# Beginner's tabletop refractor telescope

## Who and why
Families and first-time observers want to see the moon's craters and bright star clusters from a garden table. Cheap telescopes disappoint them because they wobble, lose their aim or never find the target.

## What it must do
- Show a view magnified 10 to 20 times, with at least 60 mm of clear aperture.
- Focus from the stars down to 10 m.
- Let a seated user look high in the sky without craning the neck. With the telescope level, the eye end is 400 to 600 mm above the table.
- Aim from 10° below level to 60° above, all round, without moving the stand.
- Stay where it is aimed when let go. Focus must hold against a 2 N pull.
- Include an aiming aid that also works on stars too faint for the naked eye.

## Size and handling
- Telescope off its stand: at most 450 mm long at any focus setting.
- Complete: at most 1.2 kg.
- The stand folds, and the telescope comes off it without tools.

## Fits
- Accessories with 24.5 mm (0.965 inch) barrels.
- Camera thread 1/4-20 UNC: the telescope fits camera tripods, and the stand takes a small camera (ISO 1222 screw, 4.5 mm high).

## Use and abuse
- Outdoors at night, -10 to 40 °C, with dew; not in rain.
- Stands on a table 3° out of level, at any aim.
- Bears a hand leaning on it over the stand with 50 N.
- Controls survive an adult's hard grip: 0.5 N m from finger and thumb, 2 N m from a whole hand.
- Gets picked up by whatever sticks out: allow three times its weight.

## Business
- 100,000 a year.
- Factory cost at most 14 US dollars, for a shelf price near 50.

**Design reasoning**

**Sixty millimetres of light in a short tube**

Length and aperture pull against each other, so I settle the optics first. A long focal length is kinder to colour and focus, but the telescope may only be 450 mm long. With a 300 mm lens, a dew shield and a right-angle mirror, the layout is 352 mm long, and 381 mm with the focuser fully out. A 400 mm lens adds 100 mm and breaks the limit, so 300 mm it is. At about f/4.4 a single lens would fringe everything with colour, so I buy a pair of crown and flint glasses, 73 mm across, with 68.6 mm clear.

A straight-through eyepiece would save the mirror, but the user would have to crouch under it to look high. The mirror diagonal puts the eye on top. The eyepiece has two plano-convex lenses of 30 and 15 mm focal length, about 22.5 mm apart: 30 × 15 / (45 - 22.5) = 20 mm, which gives 300 / 20 = 15 times.

The glasses sit in an ABS cell on six parallel ribs with 0.3 mm of play. ABS shrinks more than glass, by about 73 mm × 82 × 10⁻⁶ × 30 K = 0.18 mm from room temperature to -10 °C, so the cell doesn't pinch them. A ring holds them, pushed home and cemented. A threaded ring would need an unscrewing core, which the cost aim doesn't allow. The shield reaches about 80 mm ahead of the glass against dew.

**Focusing without strangling the beam**

A helical focuser would swing the diagonal round as it turns. I choose a rack and pinion, with a stroke of 32 mm. Stars come to focus roughly 10 mm out from the inner stop; 10 m needs 300² / 9,700 = 9.3 mm more.

The drawtube is the awkward piece. At its front end the light cone is still 68.6 × 164 / 300 = 37.5 mm wide. A plain 35 mm tube with a 32.6 mm bore would cut the aperture to 59.6 mm, just under the floor. Ending it 23 mm sooner would clear the light but leave only 20 mm of guide when fully out. So the tube flares to 40 mm at its mouth, with a 37.6 mm bore, and keeps 43 mm of guide. That shape is cheap in moulded ABS and dear in metal, so I mould and plate it.

The rack can't be ABS. Half a newton metre on the knob, at a 4.5 mm pitch radius, is 111 N on one tooth: 111 / (6 × 0.5 × 0.45) is about 80 MPa, which strips ABS. A die-cast zinc rack, pegged and cemented on, takes it. A leaf spring of 0.4 mm steel presses the pinion into mesh, and the same pressure makes the friction that holds focus.

**A head that doesn't drop the tube**

A ball head is simple, but one eased lock lets the tube fall in every direction. I use separate pan and tilt axes with a handle. The tube is at most about 0.33 N m out of balance, by estimate. Two disc springs press the platform's cheeks on nylon washers with 280 N, so the drag is 2 × 280 N × 3.8 mm × 0.2 = 0.43 N m. The tube stays put before anything is locked.

Twisting the handle locks the tilt: its M6 tip presses a nylon shoe on the drum. One newton metre gives about 1 / (0.175 × 0.006) = 950 N. A hard grip of 2 N m gives 1,900 N. That thrust goes into the platform's round back, so four ribs and an inner wall carry it to the cheeks. At 2.6 mm thick they might keep a slight set, so they are 3.2 mm. Half the thrust then crosses 5.4 mm to each cheek through two walls, each about 3 mm thick and 25 mm tall, and bends them at about 950 × 5.4 / 2 / (2 × 25 × 3² / 6) = 34 MPa, about a third of what damp glass-filled nylon bears. Platform, pan body and hub are glass-filled nylon for such loads. A side knob locks the tilt as well, and another locks the pan.

The handle runs only 3° below the tube's line. At 18° its boss would meet the pan knob above about 47° of tilt, and higher still the grip would meet the legs; 60 - 47 = 13° is the least it has to rise. At 3° the boss passes the knob by about 1.5 mm at 60° up, and there it meets a lug on the pan body, which stops the tilt. The price is that an eyepiece turned straight down would meet the grip, so the diagonal turns 150° to either side.

The handle rod is hardened steel. Carrying the telescope by the grip at three times its weight puts 30 N × 121.5 mm on the 4.8 mm thread core, or about 340 MPa, which could bend soft steel.

**Standing on a table, folding into a box**

A disc half as wide as the circle of the feet, about 143 mm, would resist tipping as well, but it doesn't fold. Three legs do. They are sawn from hollow aluminium extrusion, 16 × 13 mm, splayed 23°, and put the deck 383.5 mm above the table. Under 60 N, weight included, each leg bends at under 10 MPa. The 2 mm wall is there to give the brackets' tapping screws some thread.

Three arms and a centre tie the legs. The arms stop 5° past level, so pushing the legs inward presses the centre against its stops instead of folding it. Lifting a ball on the centre folds the stand. Spring washers under the hinge rivets take up the slack that makes cheap stands wobble.

**Finding the target**

A plain sight shows only what the eye sees already, and a lit dot needs a battery. I fit a small 5-power finder: a 105 mm lens and a 21 mm eye lens with a crosshair. A 12 mm stop keeps the single lens sharp and still gathers four times the light of a 6 mm pupil. The finder pivots in an O-ring, and three thumbscrews aim it. The same M3 thumbscrew clamps the diagonal and the eyepiece.

**Making and building it**

At 100,000 a year moulds pay for themselves, so covers, knobs, cells and housings are ABS. The main tube is sawn aluminium, painted. Lenses, mirror, nuts, washers, rivets and most screws are bought. Three knobs are moulded over standard hexagon bolts.

The glasses go into the cell first; it is leaned over and tapped until both lie on the same two ribs, then the ring is cemented. Mounting block and finder stud go on the tube while its ends are open, then the bracket, the cell and the finished focuser. Legs are riveted to the hub, then the spreader to the legs. Pan body, platform, locks and handle follow, and the telescope is screwed on last, before finder, diagonal and eyepiece.

**Against the brief**

- Aperture: met, 68.6 mm; the rack's tongue and lug shade about 1% of its area. Power: met, 15 times.
- Focus range: met by calculation, with about 10 mm spare inward.
- Eye height: met, 497 mm. Viewing high: to be tested. The diagonal spares the neck, but at 60° up the eyepiece sinks to about 320 mm above the table, so a tall user has to stoop. If that strains the neck, the legs must grow; the height limit leaves 600 - 497 = 103 mm.
- Aim: met by calculation on a level table, from 20° down to 60° up, all round: the handle clears pan knob and legs up to the stop. Two limits: the pan knob moves out 0.8 mm a turn, so backed off more than two turns it can meet the handle's boss near 60°, though half a turn frees the pan; and on a table 3° out of level the stop comes at 60 - 3 = 57° toward the low side. That is a miss: the stop must move to 63°, and the boss must be trimmed, as it would touch the knob there. The hand has about 30 mm between grip and diagonal, enough for bare fingers; with gloves it is to be tested.
- Staying aimed, and the 2 N focus hold: met by calculation (about 12 N for focus), to be tested. Fully out, the drawtube's guide is only 1.2 diameters long, so its fit needs care at the first mouldings.
- Aiming aid: to be tested with beginners.
- Length: met, 381 mm at most. Mass: about 1 kg by estimate, to be weighed.
- Folding, and removal without tools: met; the arms swing 75° and a hand knob under the deck frees the telescope.
- Barrels: met in the diagonal, with 0.2 mm of play. The collar's mouth has 0.06 mm, and an aluminium barrel loses 24.5 × 67 × 10⁻⁶ × 30 = 0.05 mm of it at -10 °C, so the mouth must be widened.
- Camera thread: met, 4.5 mm engaged. Two limits: the tilt sector stands 3 mm through the deck, so a camera foot reaching more than about 50 mm behind the screw won't lie flat; and the telescope's dowel, some 65 mm from its screw, needs a tripod plate that ends short of it. The buyer has yet to be asked about both.
- Cold and dew: the lens fit is met at nominal size, and the tolerances of glass and cell must stay within the 0.12 mm left; the whole is to be tested, up to 40 °C.
- 3° slope: I estimate tipping at 5 to 6° in the worst pose; to be tested. At high aim a straight pull on the handle can lift a foot, so the user should steady the stand. Wider feet, or a tilt axis nearer the pan axis, would lessen this hazard but not end it.
- 50 N lean: legs met by calculation (under 10 MPa; 6063-T6 yields at about 170), the whole to be tested.
- Hard grip: missed by the thumbscrews. On M3, 0.5 N m gives about 950 N, or 134 MPa under the 7.1 mm² tip, which crushes ABS; wide metal shoes and threaded inserts must be worked out. The rest is to be tested. By calculation the platform's back springs back from 2 N m on the handle. Forced against the outer stop, the focus teeth may jump: posts on the cover leave the pinion only 0.1 mm to back away, but the cover's screws aren't calculated yet.
- Picking up: calculated for the handle rod only, the rest to be tested.
- Cost: not costed; quotes must be held against the 14 dollars before release. Cemented seats, sawn extrusions, standard bolts in the knobs and one thumbscrew used five times all serve it.

design.py (build123d, millimetres) builds the pieces and their assembly, and ends with product, the parts list, where each made piece names the folder of its shop programs. Its other words: bodies: what moves as one, the first standing still; joins: how the copies of a body hold; joints: a tree, each at 0 in the pose drawn; stops: copies that meet at the end of a range; loops: pins that close a linkage; couples: gears, screws, belts and cables; order: each copy with the way it comes from, and how far; show: about six seconds of the product at work; bends: pressed aside as the other moves; yearly: how many are made in a year; spec: the ratings, loads, sizes and flows of such a product. Part 1 of 3:

FILE: design.py
"""Refractor telescope, 70 mm f/4.3, with finder and mirror diagonal, on a tabletop tripod."""
from math import asin, cos, degrees, pi, radians, sin, sqrt, tan

from build123d import *


DRAFT, WALL = 0.6, 2.2
THIRDS = (0, 120, 240)
PLAY, KNURL_PRESS = 0.2, 0.06  # on the diameter: slip fits and cemented seats, and plastic pressed on a knurl
PILOT = 2.3  # for 2.9 tapping screws
GATE_FLAT = 0.5  # on a rim that sits in a bore: room for the gate's vestige
COARSE = {3: 0.5, 4: 0.7, 5: 0.8, 6: 1}  # ISO metric pitches
NUTS = {3: (5.5, 2.4), 4: (7, 3.2), 5: (8, 4.7), 6: (10, 5.2)}  # ISO 4032: across flats and height
WAVE_T, WAVE_GAP = 0.5, 0.7  # DIN 137 spring washers: flat, and as fitted
CORD, GLAND = 1.5, 1.2  # O-rings: free, and as squeezed

# Tripod
LEG_TURNS = (10, 130, 250)
HINGE_R, HINGE_Z, SPLAY = 22, 304, 23
LEG_W, LEG_D, LEG_CROWN, LEG_WALL, LEG_TOP = 16, 13, 1.2, 2, 6.5
FOOT_H, FOOT_WALL, FOOT_SOLE, FOOT_ROUND, FOOT_STRETCH = 21, 2, 3, 1.5, 0.25
HUB_TOP, HUB_R, HUB_WAIST, HOOD_Z, FORK_W = 30, 15.8, 2, 9, 22  # heights from the leg hinges
SOCKET_R, SOCKET_END = 12.7, -13
POST_R, POST_L, POST_WALL, POST_BOSS = 11, 25, 3.5, 8.2
PAN_LOCK_TURN, PAN_LOCK_Z, PAN_NUT_R, PAN_BOSS_R = LEG_TURNS[0] - 60, 13, 13.3, 20.6
PAN_SHOE_R, PAN_SHOE_W, PAN_SHOE_Z = 12.8, 6.6, (6.4, 19.6)
THRUST_T, POST_SPRING_H = 1.6, 3.2  # a nylon washer and a wave spring seat the pan body on the hub and give it drag
HINGE_RIVET, ARM_RIVET = 3, 2.5
BRACKET_DOWN, BRACKET_IN, BRACKET_W, BRACKET_PLATE = 161.5, 14.3, 12, 2.2
BRACKET_SCREWS = (-9, -16)
ARM_L, ARM_W, ARM_H, ARM_DIP, ARM_SHOULDER = 60, 9, 8.4, 5, 6.6
TONGUE_W, TONGUE_R, CLEVIS_W, CLEVIS_R = 4.6, 3.5, 9.4, 4.5
ARM_FOLD = 75.2  # until the legs close on the spreader's centre

# Head: x along the tube, z square to it, from the tilt axis
PIVOT_X, PIVOT_Z, TILT, TILT_RANGE = -28, 364, 32, (-20, 60)
DISC_R, DISC_T, NECK_W, WEB = 21, 4, 20, 3
NECK_SLOPE = ((27, -7), (10.3, 8.7))  # the neck's front face, from the tilt axis with the tube level
DRUM_R, DRUM_W, DRUM_BORE, SECTOR_R, BACK_X = 15, 30, 5.1, 22.5, -21
HEAD_W, CHEEK_R, CHEEK_T, DECK_Z, DECK_T, DECK_END, SKIRT_Z = 38, 25, 3, 19.5, 2.5, 86, 5.3
TILT_BOLT, TILT_BOLT_L, TILT_THREAD, TILT_NECK, TILT_HEAD_D, TILT_HEAD_H = 5, 48, 12, 5.6, 10, 6
WASHER_D, WASHER_T, WASHER_SEAT, CONE_T, CONE_H = 10, 1, 0.6, 0.5, 0.66  # M5 washers; two disc springs, 0.9 high when free, press with 280 N
LOCK_SHOE, LOCK_SHOE_L, HANDLE_SHOE_L = 4.2, 5, 6.5
LOCK_R, LOCK_ANGLE, KEEPER_R, KEEPER_ANGLE = 21, 44, 11, 57
MOUNT_X, MOUNT_SEAT, MOUNT_THREAD, MOUNT_PROUD = 65, 4, 6.35, 4.5  # ISO 1222 camera screw: 1/4-20 UNC, 4.5 above the deck
CLIP_D, CLIP_WELL, INSERT_D, INSERT_L, INSERT_FLANGE, DOWEL_D, DOWEL_AT = 11, 5.5, 9, 5.3, 14, 4, (1, 10)  # its retainer, its socket and the block's dowel
HANDLE_DROP, HANDLE_BOSS, HANDLE_NUT, BOSS_H, BOSS_W, BOSS_DRAFT = 3, 34, 25.4, 17, 18.4, 2.5
BACK_RIBS, BACK_RIB_T, BACK_RIB_DROP = (3.4, 9), 3.2, 9.5  # behind the handle's boss
ROD_D, ROD_L, ROD_THREAD, GRIP_AT, GRIP_L, GRIP_T, GRIP_TWIST = 6, 105.5, 14, 113, 85, 9.6, 15
BLOCK_X, BLOCK_FLOOR, BLOCK_SLOT, BLOCK_SCREWS, BLOCK_SINK = (-5, 85), 2.2, 12.5, (20, 80), 0.8

# Optical tube: places along the axis, from over the tilt axis
AXIS_Z = 63
TUBE_D, TUBE_WALL, TUBE_ENDS, TUBE_SCREW_AT, TUBE_SCREW_DEPTH, TUBE_SCREW_TURNS = 70, 1, (-24.5, 101), -13, 8.6, (60, 180, 300)
CELL_ENDS, NECK_R, SHIELD_R = (91, 200.5), 38.9, 44
APERTURE, LENS_D, LENS_SEAT, FLINT_EDGE, SPACER_T, CROWN_EDGE = 68.6, 73, 103, 8, 1.2, 2.5
FLINT_SAG, INNER_SAG, CROWN_SAG, LENS_LAND = 0.8, 5, 3.8, 2.2  # f 300 in crown and flint glass
RING_D, RING_L, RING_NOSE, LENS_PLAY, LENS_RIBS = 73.7, 13, 2.5, 0.3, 6  # the play lets the cell shrink on a cold night
FLANGE_R, FLANGE_ENDS, BODY_ENDS, BODY_R, SPIGOT_PLAY = 37.6, (-28, -19), (-86, -7), (21.8, 24), 0.6
DRAW_D, DRAW_ENDS, DRAW_WALL, DRAW_TAPER, FOCUS_IN, FOCUS_OUT = 35, (-96, -37), 1.2, 0.8, 3, 29
BELL_D, BELL_ENDS, BELL_SLOT = 40, (-26, -14), 13.6  # the drawtube's flared mouth lengthens its guide and passes the whole cone of light
MODULE, TEETH, BACKLASH, RACK_W = 0.5, 18, 0.08, 6
RACK_ENDS, RACK_SEAT, RACK_PEGS, PEG_D, LUG_L, LUG_W = (-70, -22), 17.2, (-44, -54, -64), 3, 3, 11
PINION_AT, PINION_DROP, SHAFT_D, SHAFT_L, KNURL_L = -61, 24, 5, 68, 8
BOX_L, BOX_W, BOX_DROP, COVER_T, COVER_SCREW = 31, 18.4, 30, 3, 12.2
LEAF_T, LEAF_W, LEAF_SLOPE, LEAF_PRESS, LEAF_R, LEAF_WINDOW = 0.4, 15, 27, 0.7, 4, (9.2, 7)
KNOB_D, KNOB_H, KNOB_FACE, FACE_D, FACE_T, FACE_SEAT = 28, 11, 37.5, 25, 0.4, 10.4
COLLAR_D, COLLAR_L, COLLAR_WALL, DRAW_NOSE = 39.4, 15, 8, 34
BARREL_D, BARREL_L, BARREL_WALL = 24.5, 14, 2.5  # 0.965 inch accessory barrel
THUMB_D, THUMB_H, THUMB_L, THUMB_THREAD, THUMB_RUN_OUT = 6, 4.5, 9, 3, 8.2

# Diagonal and eyepiece: from the middle of the mirror's face
MIRROR_AT, PRISM_FRONT, PRISM_TOP, PRISM_LEG, PRISM_W, PRISM_WALL = -129.5, 22.5, 14, 44, 30, 2
EYE_SOCKET_R, EYE_SOCKET_TOP, EYE_SCREW_Z, EYE_BOSS = 13.6, 42, 35.5, 18.4
MIRROR, PAD, PAD_T, LID_W, LID_T = (30, 24, 2), (24, 18), 2, 26.4, 2
EYE_BARREL, EYE_FLANGE, EYE_CAP_Z, EYE_RIM, EYE_TOP = 15, 2.2, 2.6, 25.4, 28  # eyepiece heights are from the socket's top
EYE_SPIGOT, EYE_SPIGOT_L, FIELD_LENS_D, EYE_LENS_D, LENS_EDGE, EYE_LENS_Z, FIELD_STOP_Z = 22, 6.5, 18.6, 14, 1.5, 24, 6.4

# Finder: places along the main axis, heights from it
FINDER_TURN, FINDER_Z, FINDER_D, FINDER_WALL, FINDER_ENDS = 40, 91.5, 25, 1.5, (-62, 33)
RING_ENDS, PIVOT_IN, AIM_SCREW_AT, AIM_BOSS, AIM_RANGE = (-35, -8), 1.8, -31.5, 19.5, 2
STALK_ROOT, STALK_TOP, PEEP_Z, PEEP_END, SADDLE_L, STUD_AT, PAD_Z = (-9, 37), 75, 58, 4, 43, 14, 45
CELL_SKIRT, CELL_FRONT, SLEEVE_D, SLEEVE_L, FINDER_STEM, FINDER_NECK, FINDER_CUP = 7, 20, 25.4, 22, 15, 5.5, 11
FINDER_F, FINDER_LENS_EDGE, STOP_D, STOP_T = 105, 3, 12, 0.5
CUP_F, CUP_LENS_D, CUP_LENS_IN, RETICLE_D, RETICLE_IN, RETICLE_T, STEM_RING_AT = 21, 10, 2.8, 12, 6, 1, 11  # the crosshair lies in the focus of both lenses

# Worked out from the above
TUBE_R = TUBE_D / 2
SPIGOT_R = TUBE_R - TUBE_WALL - SPIGOT_PLAY / 2
SEAT_R = TUBE_R - TUBE_WALL - 0.05  # three pads on the spigot, under the tube's screws
SOCKET_D = BARREL_D + PLAY
PITCH_R = MODULE * TEETH / 2
RACK_R = PINION_DROP - PITCH_R
PRISM_BACK = (PRISM_LEG - PRISM_FRONT - PRISM_TOP) / sqrt(2)  # from the mirror's face to the open side
PRISM_MID = (PRISM_FRONT - PRISM_TOP) / sqrt(2)
FOOT_END = FOOT_ROUND + (HINGE_Z - FOOT_ROUND - (LEG_D / 2 + FOOT_WALL - FOOT_ROUND) * sin(radians(SPLAY))) / cos(radians(SPLAY))
LEG_END = FOOT_END - FOOT_SOLE
BRACKET_FACE = BRACKET_IN - LEG_D / 2
CENTRE_R = HINGE_R + BRACKET_DOWN * sin(radians(SPLAY)) - BRACKET_IN * cos(radians(SPLAY)) - ARM_L * cos(radians(ARM_DIP))
CENTRE_Z = HINGE_Z - BRACKET_DOWN * cos(radians(SPLAY)) - BRACKET_IN * sin(radians(SPLAY)) - ARM_L * sin(radians(ARM_DIP))
CENTRE_ROOF = TONGUE_R / cos(radians(ARM_DIP)) + CLEVIS_R * tan(radians(ARM_DIP))  # stops the arms just past level
LEAF_RISE = BOX_DROP - PINION_DROP - SHAFT_D / 2 + LEAF_PRESS  # drawn as formed, before the shaft bends it
LEAF_LEG = (LEAF_RISE - LEAF_T - LEAF_R * (1 - cos(radians(LEAF_SLOPE)))) / sin(radians(LEAF_SLOPE))
COLLAR_AT = DRAW_ENDS[0] - COLLAR_WALL
RING_AT = LENS_SEAT + FLINT_EDGE + SPACER_T + CROWN_EDGE
HEX_SEAT = sqrt((TUBE_R - TUBE_WALL) ** 2 - (NUTS[3][0] / 2) ** 2)  # where a nut or bolt head seats in the tube
POST_FLOOR = HUB_TOP - POST_L - 0.4
POST_REACH = HUB_TOP - POST_FLOOR + WALL + THRUST_T + POST_SPRING_H
CLEVIS_GAP = TONGUE_W + 0.1  # at the mouth; its draft closes it on the tongue at the rivet
HINGE_GRIP, ARM_GRIP = round(FORK_W - 0.2 + WAVE_GAP, 1), round(CLEVIS_W + WAVE_GAP, 1)  # the rivets are set over spring washers, which pinch the forks
ROD_AT = DRUM_R + HANDLE_SHOE_L
CUT, COMMON = Mode.SUBTRACT, Mode.INTERSECT

# Hexagon bolts that are moulded into knobs: thread, length, across flats, head height and the head's seat in the knob
MOUNT_BOLT, PAN_BOLT, LOCK_BOLT = (MOUNT_THREAD, 22.2, 11.1, 4, MOUNT_SEAT + 22.2 - DECK_Z - MOUNT_PROUD), (5, 16, 8, 3.5, 3), (4, 25, 7, 2.8, 8.5)


def lean(depth, angle=DRAFT):
    return depth * tan(radians(angle))


def polar(r, angle):
    return r * cos(radians(angle)), r * sin(radians(angle))


def sag(f, d):
    """The height of a plano-convex crown lens's curve, inside a land of 1."""
    radius = 0.517 * f
    return radius - sqrt(radius ** 2 - (d / 2 - 1) ** 2)


def level(z, x=0, y=0, way=1):
    return Plane((x, y, z), (1, 0, 0), (0, 0, way))


def facing(origin, way):
    return Plane(origin, z_dir=way)


def inward(r, turn, z):
    return facing((*polar(r, turn), z), (*polar(-1, turn), 0))


def outline(corners):
    """A polygon as a sketch of its own; a third number rounds that corner."""
    with BuildSketch() as s:
        Polygon(*[c[:2] for c in corners], align=None)
        for x, y, r in (c for c in corners if len(c) == 3):
            fillet(s.vertices().sort_by_distance((x, y, 0))[0], r)
    return s.sketch


def oblong(x0, x1, width, r=0):
    return [(x, y, r)[:3 if r else 2] for x, y in ((x0, -width / 2), (x1, -width / 2), (x1, width / 2), (x0, width / 2))]


def square(side, r=0):
    return oblong(-side / 2, side / 2, side, r)


def flutes(d, count, depth):
    return [polar(d / 2 - dip, (k + step) * 360 / count) for k in range(count) for step, dip in ((-0.25, 0), (0.25, 0), (0.5, depth))]


def nut_slot(d, mouth, staked=False):
    """A slot along +x for a hexagon nut; two lugs are staked over the nut's corners."""
    half = NUTS[d][0] / 2 + 0.05
    r = half / cos(radians(30))
    lug = [(r / 2 + 1.4, half), (r / 2 + 1.4, half - 0.8), (r / 2 + lean(0.8, 30), half - 0.8), (r / 2, half)]
    side = [(mouth, half + lean(mouth - lug[0][0])), *(lug if staked else lug[:1]), (1.2 - r, half), (-r, half - 1.2)]
    return [*side, *((x, -y) for x, y in reversed(side))]


def turned(corners, at=Plane.XY, mode=Mode.ADD):
    """Revolves (radius, height) corners about the plane's normal."""
    revolve(Plane(at.origin, at.x_dir, -at.y_dir) * outline(corners), Axis(at.origin, at.z_dir), mode=mode)


def prism(shape, at, depth, taper=0, both=False, mode=Mode.ADD):
    """Extrudes a sketch or a list of corners from the plane, with draft."""
    halves = []
    for amount in (depth, -depth) if both else (depth,):
        solid = extrude(outline(shape) if isinstance(shape, list) else shape, amount, mode=Mode.PRIVATE).solid()
        halves.append(solid.draft(solid.faces().filter_by(Axis.Z, reverse=True), level(0, way=amount), taper) if taper else solid)
    add(at.location * (Part() + halves), mode=mode)


def peg(d, length, at, taper=DRAFT, mode=Mode.ADD):
    turned([(0, 0), (d / 2, 0), (d / 2 - lean(length, taper), length), (0, length)], at, mode)


def hole(d, length, at):
    peg(d, length, at, 0, CUT)


# ---------------------------------------------------------------- tripod

def leg_section(grow=0):
    w, d = LEG_W / 2 + grow, LEG_D / 2 + grow
    with BuildSketch() as s:
        with BuildLine():
            for k in (1, -1):
                ThreePointArc((k * (d - LEG_CROWN), -k * w), (k * d, 0), (k * (d - LEG_CROWN), k * w))
                Line((k * (d - LEG_CROWN), k * w), (-k * (d - LEG_CROWN), k * w))
        make_face()
        fillet(s.vertices(), max(1.2 + grow / 2, 0.5))
    return s.sketch


def leg_holes():
    """Plane, diameter and depth: the hinge and the bracket's screws."""
    return [(facing((0, -LEG_W / 2, 0), (0, 1, 0)), HINGE_RIVET + 0.1, LEG_W + 2), *((facing((-LEG_D / 2, 0, z - BRACKET_DOWN), (1, 0, 0)), 1.7, 4) for z in BRACKET_SCREWS)]


def make_leg():
    with BuildPart() as p:
        prism(leg_section() - leg_section(-LEG_WALL), level(-LEG_END), LEG_END + LEG_TOP)
        for at, d, depth in leg_holes():
            hole(d, depth, at)
    return p.part


def make_foot():
    with BuildPart() as p:
        prism(leg_section(FOOT_WALL), Plane.XY, FOOT_H, 1.5)
        fillet(p.edges().group_by(Axis.Z)[0], FOOT_ROUND)
        fillet(p.edges().group_by(Axis.Z)[-1], 0.6)
        prism(leg_section(-FOOT_STRETCH), level(FOOT_SOLE), FOOT_H, mode=CUT)
    return p.part


def hub_holes():
    """Plane, diameter and depth: the three hinges and the pan lock."""
    hinges = [(Plane(Rot(0, 0, turn) * Pos(HINGE_R, FORK_W / 2) * Rot(90, 0, 0)), HINGE_RIVET + 0.1, FORK_W + 1.5) for turn in THIRDS]
    return [*hinges, (inward(PAN_BOSS_R, PAN_LOCK_TURN - LEG_TURNS[0], PAN_LOCK_Z), 5.3, 6)]


HUB_LOCK = Plane(Rot(0, 0, PAN_LOCK_TURN - LEG_TURNS[0]))
SHOE_SLOT = oblong(POST_R - 2, PAN_SHOE_R + PLAY, PAN_SHOE_W + PLAY), HUB_LOCK.offset(PAN_SHOE_Z[0]), HUB_TOP, -DRAFT  # open to the post
PAN_POCKET = oblong(PAN_SHOE_R, PAN_NUT_R + NUTS[5][1] + 0.15, 8.4), HUB_LOCK.offset(HUB_WAIST), PAN_LOCK_Z - HUB_WAIST + 4.7, DRAFT  # for the nut


def make_hub(drilled=True):
    floor, edge, inner, bead = POST_FLOOR, HINGE_R + 6, SOCKET_R + 0.5, HUB_TOP - 3
    with BuildPart() as p:
        turned([(0, SOCKET_END), (SOCKET_R - lean(15), SOCKET_END), (SOCKET_R, HUB_WAIST), (HUB_R - lean(7), HUB_WAIST), (HUB_R, HOOD_Z),
                (HUB_R - lean(18), bead), (HUB_R - 0.5, bead), (HUB_R - 0.55, HUB_TOP, 0.8), (0, HUB_TOP)])
        with BuildPart(mode=Mode.PRIVATE) as fork:
            prism([(9, HUB_WAIST), (15, HUB_WAIST), (15.4, 6, 1.2), (17.8, 6, 1.1), (18.2, -4.6, 3), (edge - 0.4, -4.6, 3), (edge, HOOD_Z), (edge - 1.5, 19.5, 16), (15, 26.5), (9, 26.5)],
                  Plane.XZ, FORK_W, both=True)
            prism(oblong(0, 40, FORK_W), level(HOOD_Z), 20, DRAFT, both=True, mode=COMMON)
        with BuildPart(mode=Mode.PRIVATE) as room:
            prism([(inner, -6), (40, -6), (40, HOOD_Z), (edge - WALL, HOOD_Z), (edge - 3.6, 18, 13), (inner + lean(31), 24.8)], Plane.XZ, FORK_W, both=True)
            prism(oblong(0, 50, LEG_W + PLAY), level(-6), 32, 0.5, mode=COMMON)  # closes on the leg's top
        with PolarLocations(0, 3):
            add(fork)
        with BuildPart():  # for the pan lock's nut
            prism([(-6, HUB_WAIST), (6, HUB_WAIST), (6, PAN_LOCK_Z + 7, 3), (-6, PAN_LOCK_Z + 7, 3)], Plane(HUB_LOCK.location * Plane.YZ.offset(10).location), 12)
            prism(oblong(0, PAN_BOSS_R, 11.8), HUB_LOCK.offset(HOOD_Z), 12, DRAFT, both=True, mode=COMMON)
        with PolarLocations(0, 3):
            add(room, mode=CUT)
        peg(2 * POST_R + 0.2, HUB_TOP - floor, level(HUB_TOP, way=-1), mode=CUT)
        peg(2 * (SOCKET_R - WALL), floor - WALL - SOCKET_END, level(SOCKET_END), mode=CUT)
        hole(POST_BOSS + 0.4, WALL, level(floor - WALL))
        prism(*SHOE_SLOT, mode=CUT)
        prism(*PAN_POCKET, mode=CUT)
        for at, d, depth in hub_holes() if drilled else ():
            hole(d, depth, at)
    return p.part


def make_pan_shoe():
    # lies between the pan lock's screw and the post, and can't turn; its toe shuts the nut in
    (low, high), toe = PAN_SHOE_Z, PAN_NUT_R + NUTS[5][1] - 0.5
    with BuildPart() as p:
        prism([(9, low), (toe, low), (toe, low + 1.8), (PAN_SHOE_R, low + 1.8, 0.3), (PAN_SHOE_R, high), (9, high)], Plane.XZ, PAN_SHOE_W / 2, DRAFT, both=True)
        peg(2 * POST_R, POST_L, level(HUB_TOP, way=-1), mode=CUT)
    return p.part


def make_bracket():
    back, plate = BRACKET_FACE + LEG_CROWN, BRACKET_FACE - BRACKET_PLATE
    toward_arm = Plane((back, 0, 0), (0, 0, 1), (-1, 0, 0))
    with BuildPart() as p:
        with BuildPart():
            with BuildSketch(Plane.XZ):
                with BuildLine():
                    CenterArc((0, 0), 4, 115, 125)
                    Polyline(polar(4, 240), (plate, -6.5), (plate, 6.4), polar(4, 115))
                make_face()
            extrude(amount=CLEVIS_W, both=True)
            prism(oblong(-20, 20, CLEVIS_W + 2 * lean(back)), toward_arm, 14, DRAFT, mode=COMMON)
            prism(oblong(-20, 20, CLEVIS_GAP), Plane((-4, 0, 0), (0, 0, 1), (1, 0, 0)), 12, DRAFT, mode=CUT)
        prism(oblong(-20.5, 6.6, BRACKET_W, 2), toward_arm, back - plate, 1)
        prism(leg_section(), level(-30, BRACKET_IN), 60, mode=CUT)
        hole(ARM_RIVET + PLAY, BRACKET_W, Plane.XZ.offset(-BRACKET_W / 2))
        for z in BRACKET_SCREWS:
            hole(2.4, 4, facing((plate, 0, z), (1, 0, 0)))
    return p.part


def make_arm():
    ends = ARM_SHOULDER, ARM_L - ARM_SHOULDER
    with BuildPart() as p:
        with BuildSketch(Plane.XZ):
            SlotCenterPoint((ARM_L / 2, 0), (0, 0), 2 * TONGUE_R)
        extrude(amount=TONGUE_W, both=True)
        prism(oblong(-5, ARM_L + 5, TONGUE_W), Plane.XY, 5, DRAFT, both=True, mode=COMMON)
        prism(oblong(*ends, ARM_W, 0.8), Plane.XY, ARM_H / 2, 2, both=True)
        prism(oblong(ends[0] + 2, ends[1] - 2, ARM_W - 4, 1), level(-ARM_H / 2), ARM_H - WALL, 1, mode=CUT)
        for y in (-2, 0, 2):
            prism([(y - 0.6, ARM_H / 2), (y, ARM_H / 2 - 0.4), (y + 0.6, ARM_H / 2)], Plane.YZ, ARM_L, mode=CUT)
        for x in (0, ARM_L):
            hole(ARM_RIVET + PLAY, ARM_W, facing((x, -ARM_W / 2, 0), (0, 1, 0)))
    return p.part

def centre_holes():
    return [Plane(Rot(0, 0, turn) * Pos(CENTRE_R, CLEVIS_W / 2) * Rot(90, 0, 0)) for turn in THIRDS]

def make_centre(drilled=True):
    tip, ball, roof = CENTRE_R + CLEVIS_R, 5.5, CENTRE_ROOF
    with BuildPart() as p:
        with BuildPart(mode=Mode.PRIVATE) as clevis:
            prism([(0, -4), (tip, -4, 3.5), (tip, roof + 2), (0, roof + 2)], Plane.XZ, CLEVIS_W, both=True)
            prism(oblong(-5, tip - 0.1, CLEVIS_W), Plane.XY, 7, 1, both=True, mode=COMMON)
            prism(oblong(CENTRE_R - 4.6, 30, CLEVIS_GAP), level(-4), roof + 4, DRAFT, mode=CUT)
        with PolarLocations(0, 3):
            add(clevis)
        with BuildSketch(Plane.XZ):  # the ball stands on a drafted stem, without a neck
            with BuildLine():
                CenterArc((0, 8.5), ball, 3, 87)
                Polyline((0, 8.5 + ball), (0, roof), (ball + 0.1, roof), Vector(0, 8.5) + polar(ball, 3))
            make_face()
        revolve(axis=Axis.Z)
        turned([(0, -4), (3.6, -4), (3.2, 11.5, 3), (0, 11.5)], mode=CUT)
        for at in centre_holes() if drilled else ():
            hole(ARM_RIVET + 0.1, CLEVIS_W, at)
    return p.part


# ---------------------------------------------------------------- head

def make_pan_body(drilled=True):
    x, z = PIVOT_X, PIVOT_Z - HINGE_Z - HUB_TOP
    drum = Plane((x, 0, z), (1, 0, 0), (0, -1, 0))
    raised = Plane(Pos(x, 0, z) * Rot(0, -90 - HANDLE_DROP - TILT_RANGE[1], 0) * Plane.XZ.location)
    with BuildPart() as p:
        turned([(0, -POST_L), (POST_R - lean(POST_L), -POST_L), (POST_R, 0), (DISC_R, 0, 1), (DISC_R - 0.2, DISC_T - 0.8, 1.5), (0, DISC_T + 0.8)])
        prism([(-35, 0.4), (0, 0.4), (0, DISC_T - 0.4), (-35, DISC_T - 0.4)], Plane.XZ, 7, DRAFT, both=True)  # a lug behind the disc, cut to a flat next
        prism([(0, HANDLE_BOSS), (-BOSS_H / 2, HANDLE_BOSS), (-BOSS_H / 2 - lean(12, BOSS_DRAFT), HANDLE_BOSS - 12), (0, HANDLE_BOSS - 12)],
              raised, DISC_R, both=True, mode=CUT)  # this flat meets the handle's boss and stops the tilt upward
        prism([(13, 2 - z), (45.5, 2 - z), *NECK_SLOPE, polar(13.5, -72)], drum, NECK_W / 2, 1, both=True)
        for way in (1, -1):
            side = Plane((0, -way * NECK_W / 2, 0), (way, 0, 0), (0, -way, 0))
            pocket = [(-12.8, 5.2), (11.5, 5.2), (-2.6, 21.2), (-17, 31.5), (-24, 22)]
            prism([(way * u, w) for u, w in pocket], side, (WEB - NECK_W) / 2, 1, mode=CUT)
        with BuildPart():  # the tilt lock bears on this sector
            turned([(0, -WEB / 2), (SECTOR_R - 0.1, -WEB / 2), (SECTOR_R, 0), (SECTOR_R - 0.1, WEB / 2), (0, WEB / 2)], drum)
            prism([(0, 0), polar(40, -10), (30, 40), polar(40, LOCK_ANGLE + TILT_RANGE[1] + 7)], drum, WEB, 2, both=True, mode=COMMON)
        rim = DRUM_R - lean(DRUM_W / 2)
        turned([(0, -DRUM_W / 2), (rim, -DRUM_W / 2), (DRUM_R, 0), (rim, DRUM_W / 2), (0, DRUM_W / 2)], drum)
        for way in (1, -1):
            end, seat = way * DRUM_W / 2, (WASHER_D + PLAY) / 2
            turned([(seat + 1, end), (seat + 1.2, way * WEB / 2), (12.7, way * WEB / 2), (12.9, end)], drum, CUT)
            turned([(seat, end), (seat + 1, end), (seat + 1, end + way * WASHER_SEAT), (seat, end + way * WASHER_SEAT)], drum)  # seats the friction washer
            peg(TILT_BOLT - 0.4, DRUM_W / 2, facing((x, way * DRUM_W / 2, z), (0, -way, 0)), mode=CUT)
        if drilled:
            hole(DRUM_BORE, DRUM_W, drum.offset(-DRUM_W / 2))  # parallel, so that the bolt bears next to the cheeks
        peg(2 * (POST_R - lean(POST_L) - POST_WALL), POST_L + 2.2, level(-POST_L), mode=CUT)  # cored round the retaining screw's boss
        peg(POST_BOSS + 0.4, POST_REACH + 2.2, level(2.2, way=-1))
        peg(3.6, POST_REACH + 1, level(-POST_REACH), 0.5, CUT)
    return p.part


HANDLE_SLOT = Plane(Rot(0, -90 - HANDLE_DROP, 0) * Pos(0, 0, HANDLE_NUT - 0.1) * Rot(0, 0, 90))
HANDLE_POCKET = NUTS[ROD_D][1] + 0.1  # for the handle's nut
LOCK_SEAT = Plane(Plane.XZ.location * Pos(*polar(LOCK_R, LOCK_ANGLE), WEB / 2))
LOCK_WAY = square(LOCK_SHOE + 0.1), LOCK_SEAT, (HEAD_W - WEB) / 2, -0.5  # passes the tilt lock's screw, and keeps its shoe from turning
CHEEK_HOLES = ((TILT_NECK - KNURL_PRESS, (0, 0)), (PILOT, polar(KEEPER_R, KEEPER_ANGLE)))  # diameter and place: the bolt's neck and the keeper screw


def make_platform(drilled=True, staked=True):
    half, inside, under = HEAD_W / 2, CHEEK_R - WALL, DECK_Z - DECK_T
    handle, h, w = Plane(Rot(0, -90 - HANDLE_DROP, 0)), BOSS_H / 2, BOSS_W / 2
    lock = polar(LOCK_R, LOCK_ANGLE)
    back = lambda r, z: (-sqrt(r * r - z * z), z)
    with BuildPart() as p:
        with BuildSketch(Plane.XZ):
            with BuildLine():
                ThreePointArc(back(CHEEK_R, DECK_Z), (-CHEEK_R, 0), polar(CHEEK_R, 240))
                Polyline(polar(CHEEK_R, 240), (20, -12.5), (30.5, SKIRT_Z), (DECK_END, SKIRT_Z), (DECK_END - 0.5, DECK_Z), back(CHEEK_R, DECK_Z))
            make_face()
        extrude(amount=half, both=True)
        with BuildPart(mode=CUT):
            with BuildSketch(Plane.XZ):
                with BuildLine():
                    knee = BACK_X, sqrt(inside ** 2 - BACK_X ** 2)
                    ThreePointArc(back(inside, under), polar(inside, 143), knee)
                    Polyline(knee, (BACK_X - 0.4, -11), (-30, -11), (-30, -30), (DECK_END - 1.5, -30), (DECK_END - 2.9, under), back(inside, under))
                make_face()
            extrude(amount=half, both=True)
            prism(oblong(-60, 120, HEAD_W - 2 * CHEEK_T + 2 * lean(30)), level(-30), 50, DRAFT, mode=COMMON)
        prism(oblong(-6, 6, HEAD_W - 2 * CHEEK_T + 2 * lean(8)), level(-9, way=-1), 14, -5, mode=CUT)  # leads the cheeks over the friction washers
        with BuildPart():  # four ribs and an inner wall carry the handle's thrust to the cheeks; the middle ribs guide its shoe
            root, face, span = BACK_X - 2, -DRUM_R - 0.4, half - 1 - BACK_RIBS[1]
            for way in (1, -1):
                for y in BACK_RIBS:
                    prism(oblong(root, face, BACK_RIB_T), level(under, 0, way * y, -1), under + BACK_RIB_DROP, 0.5)
                prism(oblong(face - BACK_RIB_T, face, span), level(under, 0, way * (BACK_RIBS[1] + span / 2), -1), under + BACK_RIB_DROP, 0.5)
            prism([(root, -BACK_RIB_DROP), (face, 2 - BACK_RIB_DROP), (face, under), back(CHEEK_R - 1, under), back(CHEEK_R - 1, 7)], Plane.XZ, half, both=True, mode=COMMON)
        with BuildPart():  # boss for the handle
            prism([(h, -w), (h, w), (3 - h, w), (-h, w - 3), (-h, 3 - w), (3 - h, -w)], handle.offset(HANDLE_BOSS), -14, -BOSS_DRAFT)
            split(bisect_by=facing((BACK_X - 0.5, 0, 0), (-1, 0, lean(1))))
        if drilled:
            hole(ROD_D + 0.3, HANDLE_BOSS, handle)
        prism(nut_slot(ROD_D, BOSS_W / 2 + 1, staked), HANDLE_SLOT, HANDLE_POCKET, mode=CUT)
        peg(12, under - MOUNT_SEAT, level(under, MOUNT_X, way=-1))
        peg(CLIP_D + 4.4, CLIP_WELL, level(under, MOUNT_X, way=-1))
        for x in (36, MOUNT_X):  # ribs
            prism(oblong(x - 0.9, x + 0.9, HEAD_W - 4), level(under, way=-1), 10, DRAFT)
        peg(MOUNT_THREAD + 0.6, DECK_Z - MOUNT_SEAT, level(MOUNT_SEAT, MOUNT_X), mode=CUT)
        peg(CLIP_D + 0.6, CLIP_WELL, level(DECK_Z, MOUNT_X, way=-1), mode=CUT)  # the screw's retainer sinks in here when the tube is off
        hole(DOWEL_D + 0.1, DECK_T, level(under, *DOWEL_AT))
        with BuildPart():  # holds the tilt lock's nut and shoe
            prism(oblong(lock[0] - 5.4, lock[0] + 5.6, 7.4), level(under, 0, CHEEK_T - half + 1.7, -1), under - lock[1] + 5.5, 1)
            prism(oblong(lock[0] - 4.2, lock[0] + 4.2, 10), level(under, 0, -WEB / 2 - 5.8, -1), under - lock[1] + 4.2, 1)
            hole(2 * DRUM_R + 1, HEAD_W, Plane.XZ)
        prism(*LOCK_WAY, mode=CUT)
        prism(nut_slot(LOCK_BOLT[0], 6, staked), Plane((lock[0], CHEEK_T - half, lock[1]), (0, 0, 1), (0, 1, 0)), NUTS[4][1] + PLAY, mode=CUT)
        prism(oblong(-15.2, 16, WEB + 1.4), level(DECK_Z, way=-1), 3, 1, mode=CUT)  # passes the sector
        prism(oblong(-1.6, 1.6, 16), level(under, lock[0], WEB / 2 + PLAY + 8, -1), under - lock[1] + 3, DRAFT)  # backs the sector against the tilt lock
        with BuildPart():  # this rib meets the pan body's neck and stops the tilt downward
            prism(oblong(24, 27, HEAD_W - 4), level(under, way=-1), 15, DRAFT)
            prism([*NECK_SLOPE, (0, -30)], Plane(Rot(0, TILT_RANGE[0], 0) * Plane.XZ.location), half, both=True, mode=CUT)
        hole(TILT_BOLT + PLAY, HEAD_W, Plane.XZ.offset(-half))
        for d, (x, z) in CHEEK_HOLES:
            hole(d, CHEEK_T + 1, facing((x, -half, z), (0, 1, 0)))
    return p.part


def make_lock_shoe():
    # lies between the tilt lock's screw and the sector
    with BuildPart() as p:
        prism(square(LOCK_SHOE, 0.4), Plane.XY, LOCK_SHOE_L, DRAFT)
    return p.part


def make_handle_shoe():
    # lies between the handle's tip and the drum; its saddle keeps it from turning
    with BuildPart() as p:
        peg(ROD_D + 0.15, HANDLE_SHOE_L + 1, level(ROD_AT, way=-1))
        peg(1.8, HANDLE_SHOE_L + 1, level(ROD_AT, way=-1), mode=CUT)
        hole(2 * DRUM_R, 2 * ROD_D, Plane.XZ.offset(-ROD_D))
    return p.part


def make_tilt_bolt():
    r, neck, head = TILT_BOLT / 2, TILT_NECK / 2, TILT_HEAD_D / 2
    with BuildPart() as p:
        turned([(0, -TILT_BOLT_L), (r, -TILT_BOLT_L), (r, 0.1 - CHEEK_T), (neck, 0.5 - CHEEK_T), (neck, 0), (head, 0, 0.3), (head, TILT_HEAD_H, 0.6), (0, TILT_HEAD_H)])
    return p.part


def make_thumbscrew():
    r, head = THUMB_THREAD / 2, THUMB_D / 2
    with BuildPart() as p:
        turned([(0, 0), (r, 0), (r, THUMB_L), (head, THUMB_L, 0.3), (head, THUMB_L + THUMB_H, 0.8), (0, THUMB_L + THUMB_H)])
    return p.part


def make_handle_rod():
    with BuildPart() as p:
        turned([(0, 0), (ROD_D / 2, 0), (ROD_D / 2, ROD_L - 0.6), (ROD_D / 2 - 0.6, ROD_L), (0, ROD_L)])
    return p.part


def lens_shape(start, end, widths):
    """A face between two arcs, with its width at the start, the middle and the end."""
    with BuildSketch() as s:
        with BuildLine():
            arcs = [ThreePointArc(*[(k * w / 2, z) for w, z in zip(widths, (start, (start + end) / 2, end))]) for k in (1, -1)]
            for t in (0, 1):
                Line(arcs[0] @ t, arcs[1] @ t)
        make_face()
    return s.sketch


def make_grip():
    socket = ROD_AT + ROD_L - GRIP_AT
    with BuildPart() as p:
        prism(lens_shape(0, GRIP_L, (10.6, 18, 12.4)), Plane.XZ, GRIP_T / 2, 3, both=True)
        fillet([e for e in p.edges().filter_by(GeomType.CIRCLE) if abs(e.center().Y) > 1], 1.2)
        prism(lens_shape(socket + 2, 68, (5, 11, 6)), Plane.XZ.offset(GRIP_T / 2), -1.2, 25, mode=CUT)
        prism(lens_shape(socket + 2.5, GRIP_L - 3, (8.6, 12.4, 7.4)), Plane.XZ.offset(-GRIP_T / 2), GRIP_T - 3.8, 2, mode=CUT)
        hole(ROD_D - KNURL_PRESS, socket, Plane.XY)
    return p.part


def knob_bolt(bolt):
    d, length, flats, head, seat = bolt
    return Pos(0, 0, seat) * make_hex_bolt(d, length, flats, head)


def make_mount_knob():
    d, h = 33, 10
    with BuildPart() as p:
        prism(flutes(d, 36, 0.6), Plane.XY, h - 1.2, 1)
        turned([(0, h - 1.2), (d / 2 - 0.9, h - 1.2), (d / 2 - 2, h), (0, h)])
        turned([(8.4, 0), (8.7, h - 2.5), (d / 2 - 3, h - 2.5), (d / 2 - 2.7, 0)], mode=CUT)
        add(knob_bolt(MOUNT_BOLT), mode=CUT)
    return p.part


def make_pan_knob():
    d, h = 29, 11
    with BuildPart() as p:
        turned([(0, 0), (d / 2, 0), (d / 2 - 0.3, 7.5, 1.5), (7, h, 12), (0, h)])
        for k in range(6):
            peg(11, h, level(h, *polar(17.6, 60 * k + 30), -1), 2, CUT)
        turned([(6.6, 0), (6.8, 7.6), (9.6, 7.2), (9.9, 0)], mode=CUT)
        add(knob_bolt(PAN_BOLT), mode=CUT)
    return p.part


def make_lock_knob():
    """Its skirt stands clear of the keeper screw's head when the lock is tight."""
    with BuildPart() as p:
        prism(flutes(20.4, 30, 0.5), Plane.XY, 5.5, 1)
        turned([(0, 5.5), (9.3, 5.5), (9.1, 16, 0.7), (7.4, 16), (7.2, 13.2), (0, 13.2)])
        turned([(0, 0), (8, 0), (7.3, 10), (5.8, 10), (5.7, 4.5), (0, 4.5)], mode=CUT)
        add(knob_bolt(LOCK_BOLT), mode=CUT)
    return p.part


def make_block():
    top = 15
    with BuildPart() as p:
        prism(oblong(*BLOCK_X, HEAD_W, 0.6), Plane.XY, top, DRAFT)
        prism(oblong(BLOCK_X[0] + WALL, BLOCK_X[1] - WALL, HEAD_W - 2 * WALL, 1), level(top, way=-1), top - BLOCK_FLOOR, DRAFT, mode=CUT)
        for x, d in ((MOUNT_X, 17), *((x, 8) for x in BLOCK_SCREWS)):
            peg(d, top - BLOCK_FLOOR, level(BLOCK_FLOOR, x))
        peg(INSERT_FLANGE + PLAY, top, level(INSERT_L, MOUNT_X), -DRAFT, CUT)  # the socket is pressed in from inside, flush with the sole
        peg(INSERT_D, INSERT_L, level(INSERT_L, MOUNT_X, way=-1), 0.5, CUT)
        peg(DOWEL_D, DECK_T - 0.3, level(0, *DOWEL_AT, -1))  # keeps the tube from swivelling on the deck
        for x in BLOCK_SCREWS:
            turned([(0, 0), (3.56, 0), (3.56, BLOCK_SINK - 0.2), (1.7, BLOCK_SINK + 1.66), (1.7, top), (0, top)], level(0, x), CUT)
        prism(oblong(-8, BLOCK_SLOT, WEB + 1.4), Plane.XY, SECTOR_R - DECK_Z + 0.3, 1, mode=CUT)  # passes the sector
        hole(TUBE_D, 120, facing((-20, 0, AXIS_Z - DECK_Z), (1, 0, 0)))
    return p.part


# ---------------------------------------------------------------- optical tube: z toward the sky, x toward the tripod

def tube_holes():
    """Diameter, turn about the axis and place along it."""
    return [*((3.2, turn, TUBE_SCREW_AT) for turn in TUBE_SCREW_TURNS), *((3.4, 0, z) for z in BLOCK_SCREWS), (3.2, 180 - FINDER_TURN, STUD_AT)]


def make_tube():
    with BuildPart() as p:
        with BuildSketch(level(TUBE_ENDS[0])):
            Circle(TUBE_R)
            Circle(TUBE_R - TUBE_WALL, mode=CUT)
        extrude(amount=TUBE_ENDS[1] - TUBE_ENDS[0])
        for d, turn, z in tube_holes():
            hole(d, 3, inward(TUBE_R, turn, z))
    return p.part


def make_cell():
    rear, front = CELL_ENDS
    seat, bore, top, rib = TUBE_R + PLAY, (RING_D + PLAY) / 2, RING_AT + RING_L, (LENS_D + LENS_PLAY) / 2
    with BuildPart() as p:
        turned([(seat + lean(10), rear), (NECK_R - 1.4, rear, 0.6), (NECK_R - 1.3, rear + 3), (NECK_R - 0.1, rear + 3, 0.4), (NECK_R, 103.5, 7), (SHIELD_R, 111.5, 6),
                (SHIELD_R + lean(90), front), (SHIELD_R + lean(90) - 2, front), (SHIELD_R - 2, 112.5), (NECK_R + 0.5, 108.4), (NECK_R + 0.3, top), (bore + 1.2, top),
                (bore - lean(2), top - 2), (bore - lean(top - LENS_SEAT), LENS_SEAT), (APERTURE / 2, LENS_SEAT), (APERTURE / 2, TUBE_ENDS[1]), (seat, TUBE_ENDS[1])])
        for k in range(LENS_RIBS):  # ribs with a ramp; both glasses are settled against the same two, on one axis
            land = outline([(rib, LENS_SEAT), (bore + 0.5, LENS_SEAT), (bore + 0.5, RING_AT + 4), (rib, RING_AT)])
            revolve(Rot(0, 0, (k + 0.5) * 360 / LENS_RIBS) * Rot(90, 0, 0) * land, Axis.Z, 4)
    return p.part


def make_lens_ring():
    # pushed home on the crown and cemented, in place of a thread from an unscrewing core
    nose, rim = LENS_D / 2 - PLAY, RING_D / 2
    with BuildPart() as p:
        turned([(APERTURE / 2, 0), (nose, 0), (rim - lean(RING_L - RING_NOSE), RING_NOSE), (rim, RING_L), (APERTURE / 2 + lean(RING_L, 2), RING_L)])
    return p.part


def make_lens_spacer():
    with BuildPart() as p:
        with BuildSketch():
            Circle(LENS_D / 2)
            Circle(APERTURE / 2, mode=CUT)
        extrude(amount=SPACER_T)
        split(bisect_by=Plane.YZ.offset(LENS_D / 2 - GATE_FLAT), keep=Keep.BOTTOM)
    return p.part


def focuser_room():
    """The inside of the focuser body."""
    rear, front = BODY_ENDS
    guide, land, stop = (DRAW_D + PLAY) / 2, (BELL_D + PLAY) / 2, RACK_ENDS[1] - LUG_L - FOCUS_OUT
    step, rib_end = DRAW_ENDS[1] - FOCUS_OUT - 1, TUBE_SCREW_AT - 3
    with BuildPart() as p:
        turned([(0, rear + 2.8), (guide + 0.4, rear + 2.8), (BODY_R[0] - 2.3, rear + 5), (BODY_R[1] - 2.3, -30.4, 3), (SPIGOT_R - 2.3, -26.8, 2), (SPIGOT_R - 2, front), (0, front)])
        for turn in TUBE_SCREW_TURNS:  # guide ribs and screw bosses
            prism(oblong(16, 27, 2.6), Plane(Rot(0, 0, turn) * Pos(0, 0, rear)), rib_end - rear, 0.5, mode=CUT)
            prism(oblong(SEAT_R - TUBE_SCREW_DEPTH, 37, 6, 1), Plane(Rot(0, 0, turn) * Pos(0, 0, -30)), 21, DRAFT, mode=CUT)
        turned([(0, step), (guide, step), (land, step + BELL_ENDS[0] - DRAW_ENDS[1]), (land, front), (0, front)])  # the ribs step out to guide the drawtube's mouth
        prism(oblong(14, 24, LUG_W + 1.4), level(rear), stop - rear, DRAFT, mode=CUT)  # the rack's channel, whose end stops the drawtube
        peg(2 * guide, 60, level(rear), 0)
        prism(oblong(10, RACK_R + MODULE + 0.35, RACK_W + 0.2), level(rear), stop - rear + 1, -0.5)
    return p.part

def make_focuser_body(drilled=True):
    (rear, front), shoulder = BODY_ENDS, TUBE_ENDS[0]
    floor = Plane((BOX_DROP, 0, PINION_AT), (0, 0, 1), (-1, 0, 0))
    with BuildPart() as p:
        turned([(0, rear), (19.5, rear), (BODY_R[0], rear + 4, 2), (BODY_R[1], -32.5, 2), (FLANGE_R, FLANGE_ENDS[0], 1), (FLANGE_R, FLANGE_ENDS[1]),
                (TUBE_R + 0.4, FLANGE_ENDS[1]), (TUBE_R + 0.3, shoulder), (SPIGOT_R, shoulder), (SPIGOT_R - lean(front - shoulder, 0.5), front), (0, front)])
        for turn in TUBE_SCREW_TURNS:  # pads
            pad = outline([(SPIGOT_R - 1, shoulder), (SEAT_R, shoulder), (SEAT_R, front - 2.5), (SPIGOT_R - 1, front - 0.5)])
            revolve(Rot(0, 0, turn - 6) * Rot(90, 0, 0) * pad, Axis.Z, 12)
        prism(oblong(-BOX_L / 2, BOX_L / 2, BOX_W, 1.5), floor, 11, -DRAFT)
        prism(oblong(rear + 1 - PINION_AT, 0, RACK_W + 4.4, 1), floor.offset(6.8), 6, -3)  # keel over the rack
        add(focuser_room(), mode=CUT)
        prism(oblong(-9.3, 9.3, LEAF_W + 0.6), floor, BOX_DROP - PINION_DROP, 1, mode=CUT)
        prism(oblong(-PITCH_R - 1.4, PITCH_R + 1.4, RACK_W + 1.2), floor, 13, 1, mode=CUT)
        with BuildSketch(Plane.XZ):  # open saddles, deep enough for the spring to press the pinion into the rack
            with Locations((PINION_DROP + 4.7, PINION_AT)):
                SlotCenterToCenter(10, SHAFT_D + PLAY)
        extrude(amount=BOX_W, both=True, mode=CUT)
        for way in (1, -1):
            hole(1.75, 7.2, facing((BOX_DROP, 0, PINION_AT + way * COVER_SCREW), (-1, 0, 0)))
            for y in (-5.2, 5.2):  # cored
                peg(3, 7, facing((BOX_DROP, y, PINION_AT + way * COVER_SCREW), (-1, 0, 0)), 1, CUT)
        if drilled:
            for turn in TUBE_SCREW_TURNS:
                hole(PILOT, TUBE_SCREW_DEPTH + 1, inward(SEAT_R, turn, TUBE_SCREW_AT))
    return p.part


def drawtube_bore():
    (rear, front), (bell, mouth) = DRAW_ENDS, BELL_ENDS
    r, wide = DRAW_D / 2 - DRAW_WALL, BELL_D / 2 - DRAW_WALL
    return [(0, rear), (r - lean(front - rear, DRAW_TAPER), rear), (r, front), (wide - lean(mouth - bell, DRAW_TAPER), bell), (wide, mouth), (0, mouth)]


def make_drawtube():
    (rear, front), (bell, mouth) = DRAW_ENDS, BELL_ENDS
    r, nose, shoulder = DRAW_D / 2, DRAW_NOSE / 2, COLLAR_AT + COLLAR_L + PLAY
    with BuildPart() as p:
        turned([(0, rear), (nose, rear), (nose, shoulder), (r, shoulder), (r, front), (BELL_D / 2, bell), (BELL_D / 2, mouth), (0, mouth)])
        prism(oblong(RACK_SEAT, r + 1, 2 * RACK_W), level(RACK_ENDS[0] - PLAY), DRAW_D, mode=CUT)  # seat of the rack
        for z in RACK_PEGS:
            hole(PEG_D + PLAY, 3, inward(r, 0, z))
        prism(oblong(0, BELL_D, BELL_SLOT), level(front), mouth - front, mode=CUT)  # passes the rack's tongue and its channel
        turned(drawtube_bore(), mode=CUT)
    return p.part


def make_rack():
    # pegged to the drawtube; its tongue lies in the mouth's slot and carries the stop lug
    (rear, front), mouth, step = RACK_ENDS, DRAW_ENDS[1] + PLAY, MODULE * pi
    root, tip, tongue = RACK_R - 1.25 * MODULE, RACK_R + MODULE, RACK_SEAT - 1.2
    seat = Plane((RACK_SEAT, 0, 0), (0, 0, 1), (1, 0, 0))
    flank = lambda x: step / 4 - BACKLASH / 2 - lean(x - RACK_R, 20)
    teeth = [(x, PINION_AT + (k + 0.5) * step + way * flank(x)) for k in range(-5, 22) for x, way in ((root, -1), (tip, -1), (tip, 1), (root, 1))]
    with BuildPart() as p:
        prism([(RACK_SEAT, rear), (root, rear), *teeth, (root, front), (tongue, front), (tongue, mouth + 0.1), (RACK_SEAT, mouth)], Plane.XZ, RACK_W, both=True)
        prism(oblong(rear, front, RACK_W), seat, 4, 1, both=True, mode=COMMON)
        prism(oblong(front - LUG_L, front, LUG_W), seat, 2.1, 1)
        for z in RACK_PEGS:
            peg(PEG_D, RACK_SEAT - tongue, inward(RACK_SEAT, 0, z), 2)
    return p.part


def make_collar(drilled=True):
    # cemented on the drawtube's nose, in place of a thread from an unscrewing core
    r, bore = COLLAR_D / 2, SOCKET_D / 2
    with BuildPart() as p:
        turned([(0, 0), (r - 1.4, 0), (r - 0.9, 0.8), (r - 0.7, COLLAR_L - 2), (r, COLLAR_L - 2), (r, COLLAR_L), (0, COLLAR_L)])
        prism(flutes(COLLAR_D - 0.1, 24, 1), level(COLLAR_L - 2, way=-1), COLLAR_L - 4, 1)
        with BuildPart(mode=CUT):
            turned([(bore + 2, 0), (bore + 2.2, COLLAR_WALL - WALL), (r - 3.2, COLLAR_WALL - WALL), (r - 3, 0)])
            prism([(-3, 0), (3, 0), (3, 25), (-3, 25)], Plane.XY, COLLAR_WALL, -1, mode=CUT)
        peg(SOCKET_D, COLLAR_WALL, level(COLLAR_WALL, way=-1), 0.5, CUT)
        peg(DRAW_NOSE + PLAY, COLLAR_L - COLLAR_WALL, level(COLLAR_L, way=-1), mode=CUT)
        if drilled:
            hole(THUMB_THREAD, 9, inward(r, 90, COLLAR_WALL / 2))
    return p.part


def make_pinion():
    # its ends are knurled for the knobs
    base, root, tip = PITCH_R * cos(radians(20)), PITCH_R - 1.25 * MODULE, PITCH_R + MODULE
    roll = lambda r: degrees(sqrt((r / base) ** 2 - 1)) - degrees(asin(sqrt(1 - (base / r) ** 2)))
    half = lambda r: 90 / TEETH + roll(PITCH_R) - roll(max(r, base))
    with BuildPart() as p:
        with BuildSketch():
            with BuildLine():
                for turn in (k * 360 / TEETH for k in range(TEETH)):
                    at = lambda r, way: polar(r, turn + way * half(r))
                    for way in (1, -1):
                        Line(at(root, way), at(base, way))
                        ThreePointArc(at(base, way), at(PITCH_R, way), at(tip, way))
                    RadiusArc(at(tip, 1), at(tip, -1), tip)
                    RadiusArc(polar(root, turn + 360 / TEETH - half(root)), at(root, 1), root)
            make_face()
        extrude(amount=RACK_W / 2, both=True)
        Cylinder(SHAFT_D / 2, SHAFT_L)
        chamfer(p.edges().group_by(Axis.Z)[0] + p.edges().group_by(Axis.Z)[-1], 0.5)
    return p.part


def make_leaf_spring():
    """The crest presses on the pinion's shaft, on both sides of the gear; the legs stand on the cover."""
    with BuildPart() as p:
        with BuildSketch(Plane.XZ):
            with BuildLine():
                ends = []
                for r in (LEAF_R, LEAF_R + LEAF_T):
                    bend = CenterArc((0, -LEAF_T - LEAF_R), r, 90 - LEAF_SLOPE, LEAF_SLOPE)
                    ends.append(PolarLine(bend @ 0, LEAF_LEG, -LEAF_SLOPE) @ 1)
                Line(*ends)
                Line((0, 0), (0, -LEAF_T))
            make_face()
            mirror(about=Plane.YZ)
        extrude(amount=LEAF_W / 2, both=True)
        prism(oblong(-LEAF_WINDOW[0] / 2, LEAF_WINDOW[0] / 2, LEAF_WINDOW[1], 0.5), Plane.XY, 5, both=True, mode=CUT)
    return p.part


def make_pinion_cover():
    with BuildPart() as p:
        prism(oblong(-BOX_L / 2, BOX_L / 2, BOX_W, 1.5), Plane.XY, COVER_T, 2)
        for way in (1, -1):
            hole(2.4, COVER_T, level(0, way * COVER_SCREW))
            prism(oblong(-0.8, 0.8, 2.6), level(0, 0, way * (LEAF_W + LEAF_WINDOW[1]) / 4, -1), LEAF_RISE - LEAF_PRESS - LEAF_T - 0.1, 2)  # keeps a forced pinion in mesh
    return p.part


def make_focus_knob():
    r, seat = KNOB_D / 2, FACE_SEAT
    with BuildPart() as p:
        prism(flutes(KNOB_D + 0.3, 40, 0.5), Plane.XY, KNOB_H - 1.5, DRAFT)
        turned([(0, KNOB_H - 1.5), (r - 0.5, KNOB_H - 1.5), (r - 0.55, KNOB_H), ((FACE_D + PLAY) / 2, KNOB_H), ((FACE_D + PLAY) / 2, seat), (0, seat)])
        turned([(4.8, 0), (5, seat - WALL), (r - 2.7, seat - WALL), (r - 2.4, 0)], mode=CUT)
        hole(SHAFT_D - KNURL_PRESS, SHAFT_L / 2 - KNOB_FACE + KNOB_H, Plane.XY)
    return p.part


def make_knob_face():
    with BuildPart() as p:
        with BuildSketch():
            Circle(FACE_D / 2)
        extrude(amount=FACE_T)
    return p.part


# ---------------------------------------------------------------- diagonal and eyepiece

MIRROR_BACK = Plane((0, 0, 0), (1, 0, -1), (-1, 0, -1))  # x along the mirror, z out through the lid


def diagonal_room(width):
    """The inside, open downward and to the back."""
    x, z = PRISM_FRONT - PRISM_WALL, PRISM_TOP - PRISM_WALL
    with BuildPart() as p:
        prism(oblong(-30, x, width), level(z, way=-1), 50, -DRAFT)
    return p.part


def triangle(inset, r):
    x, z, leg = PRISM_FRONT - inset, PRISM_TOP - inset, PRISM_LEG - (2 + sqrt(2)) * inset
    return [(x, z, r), (x - leg, z, r), (x, z - leg, r)]
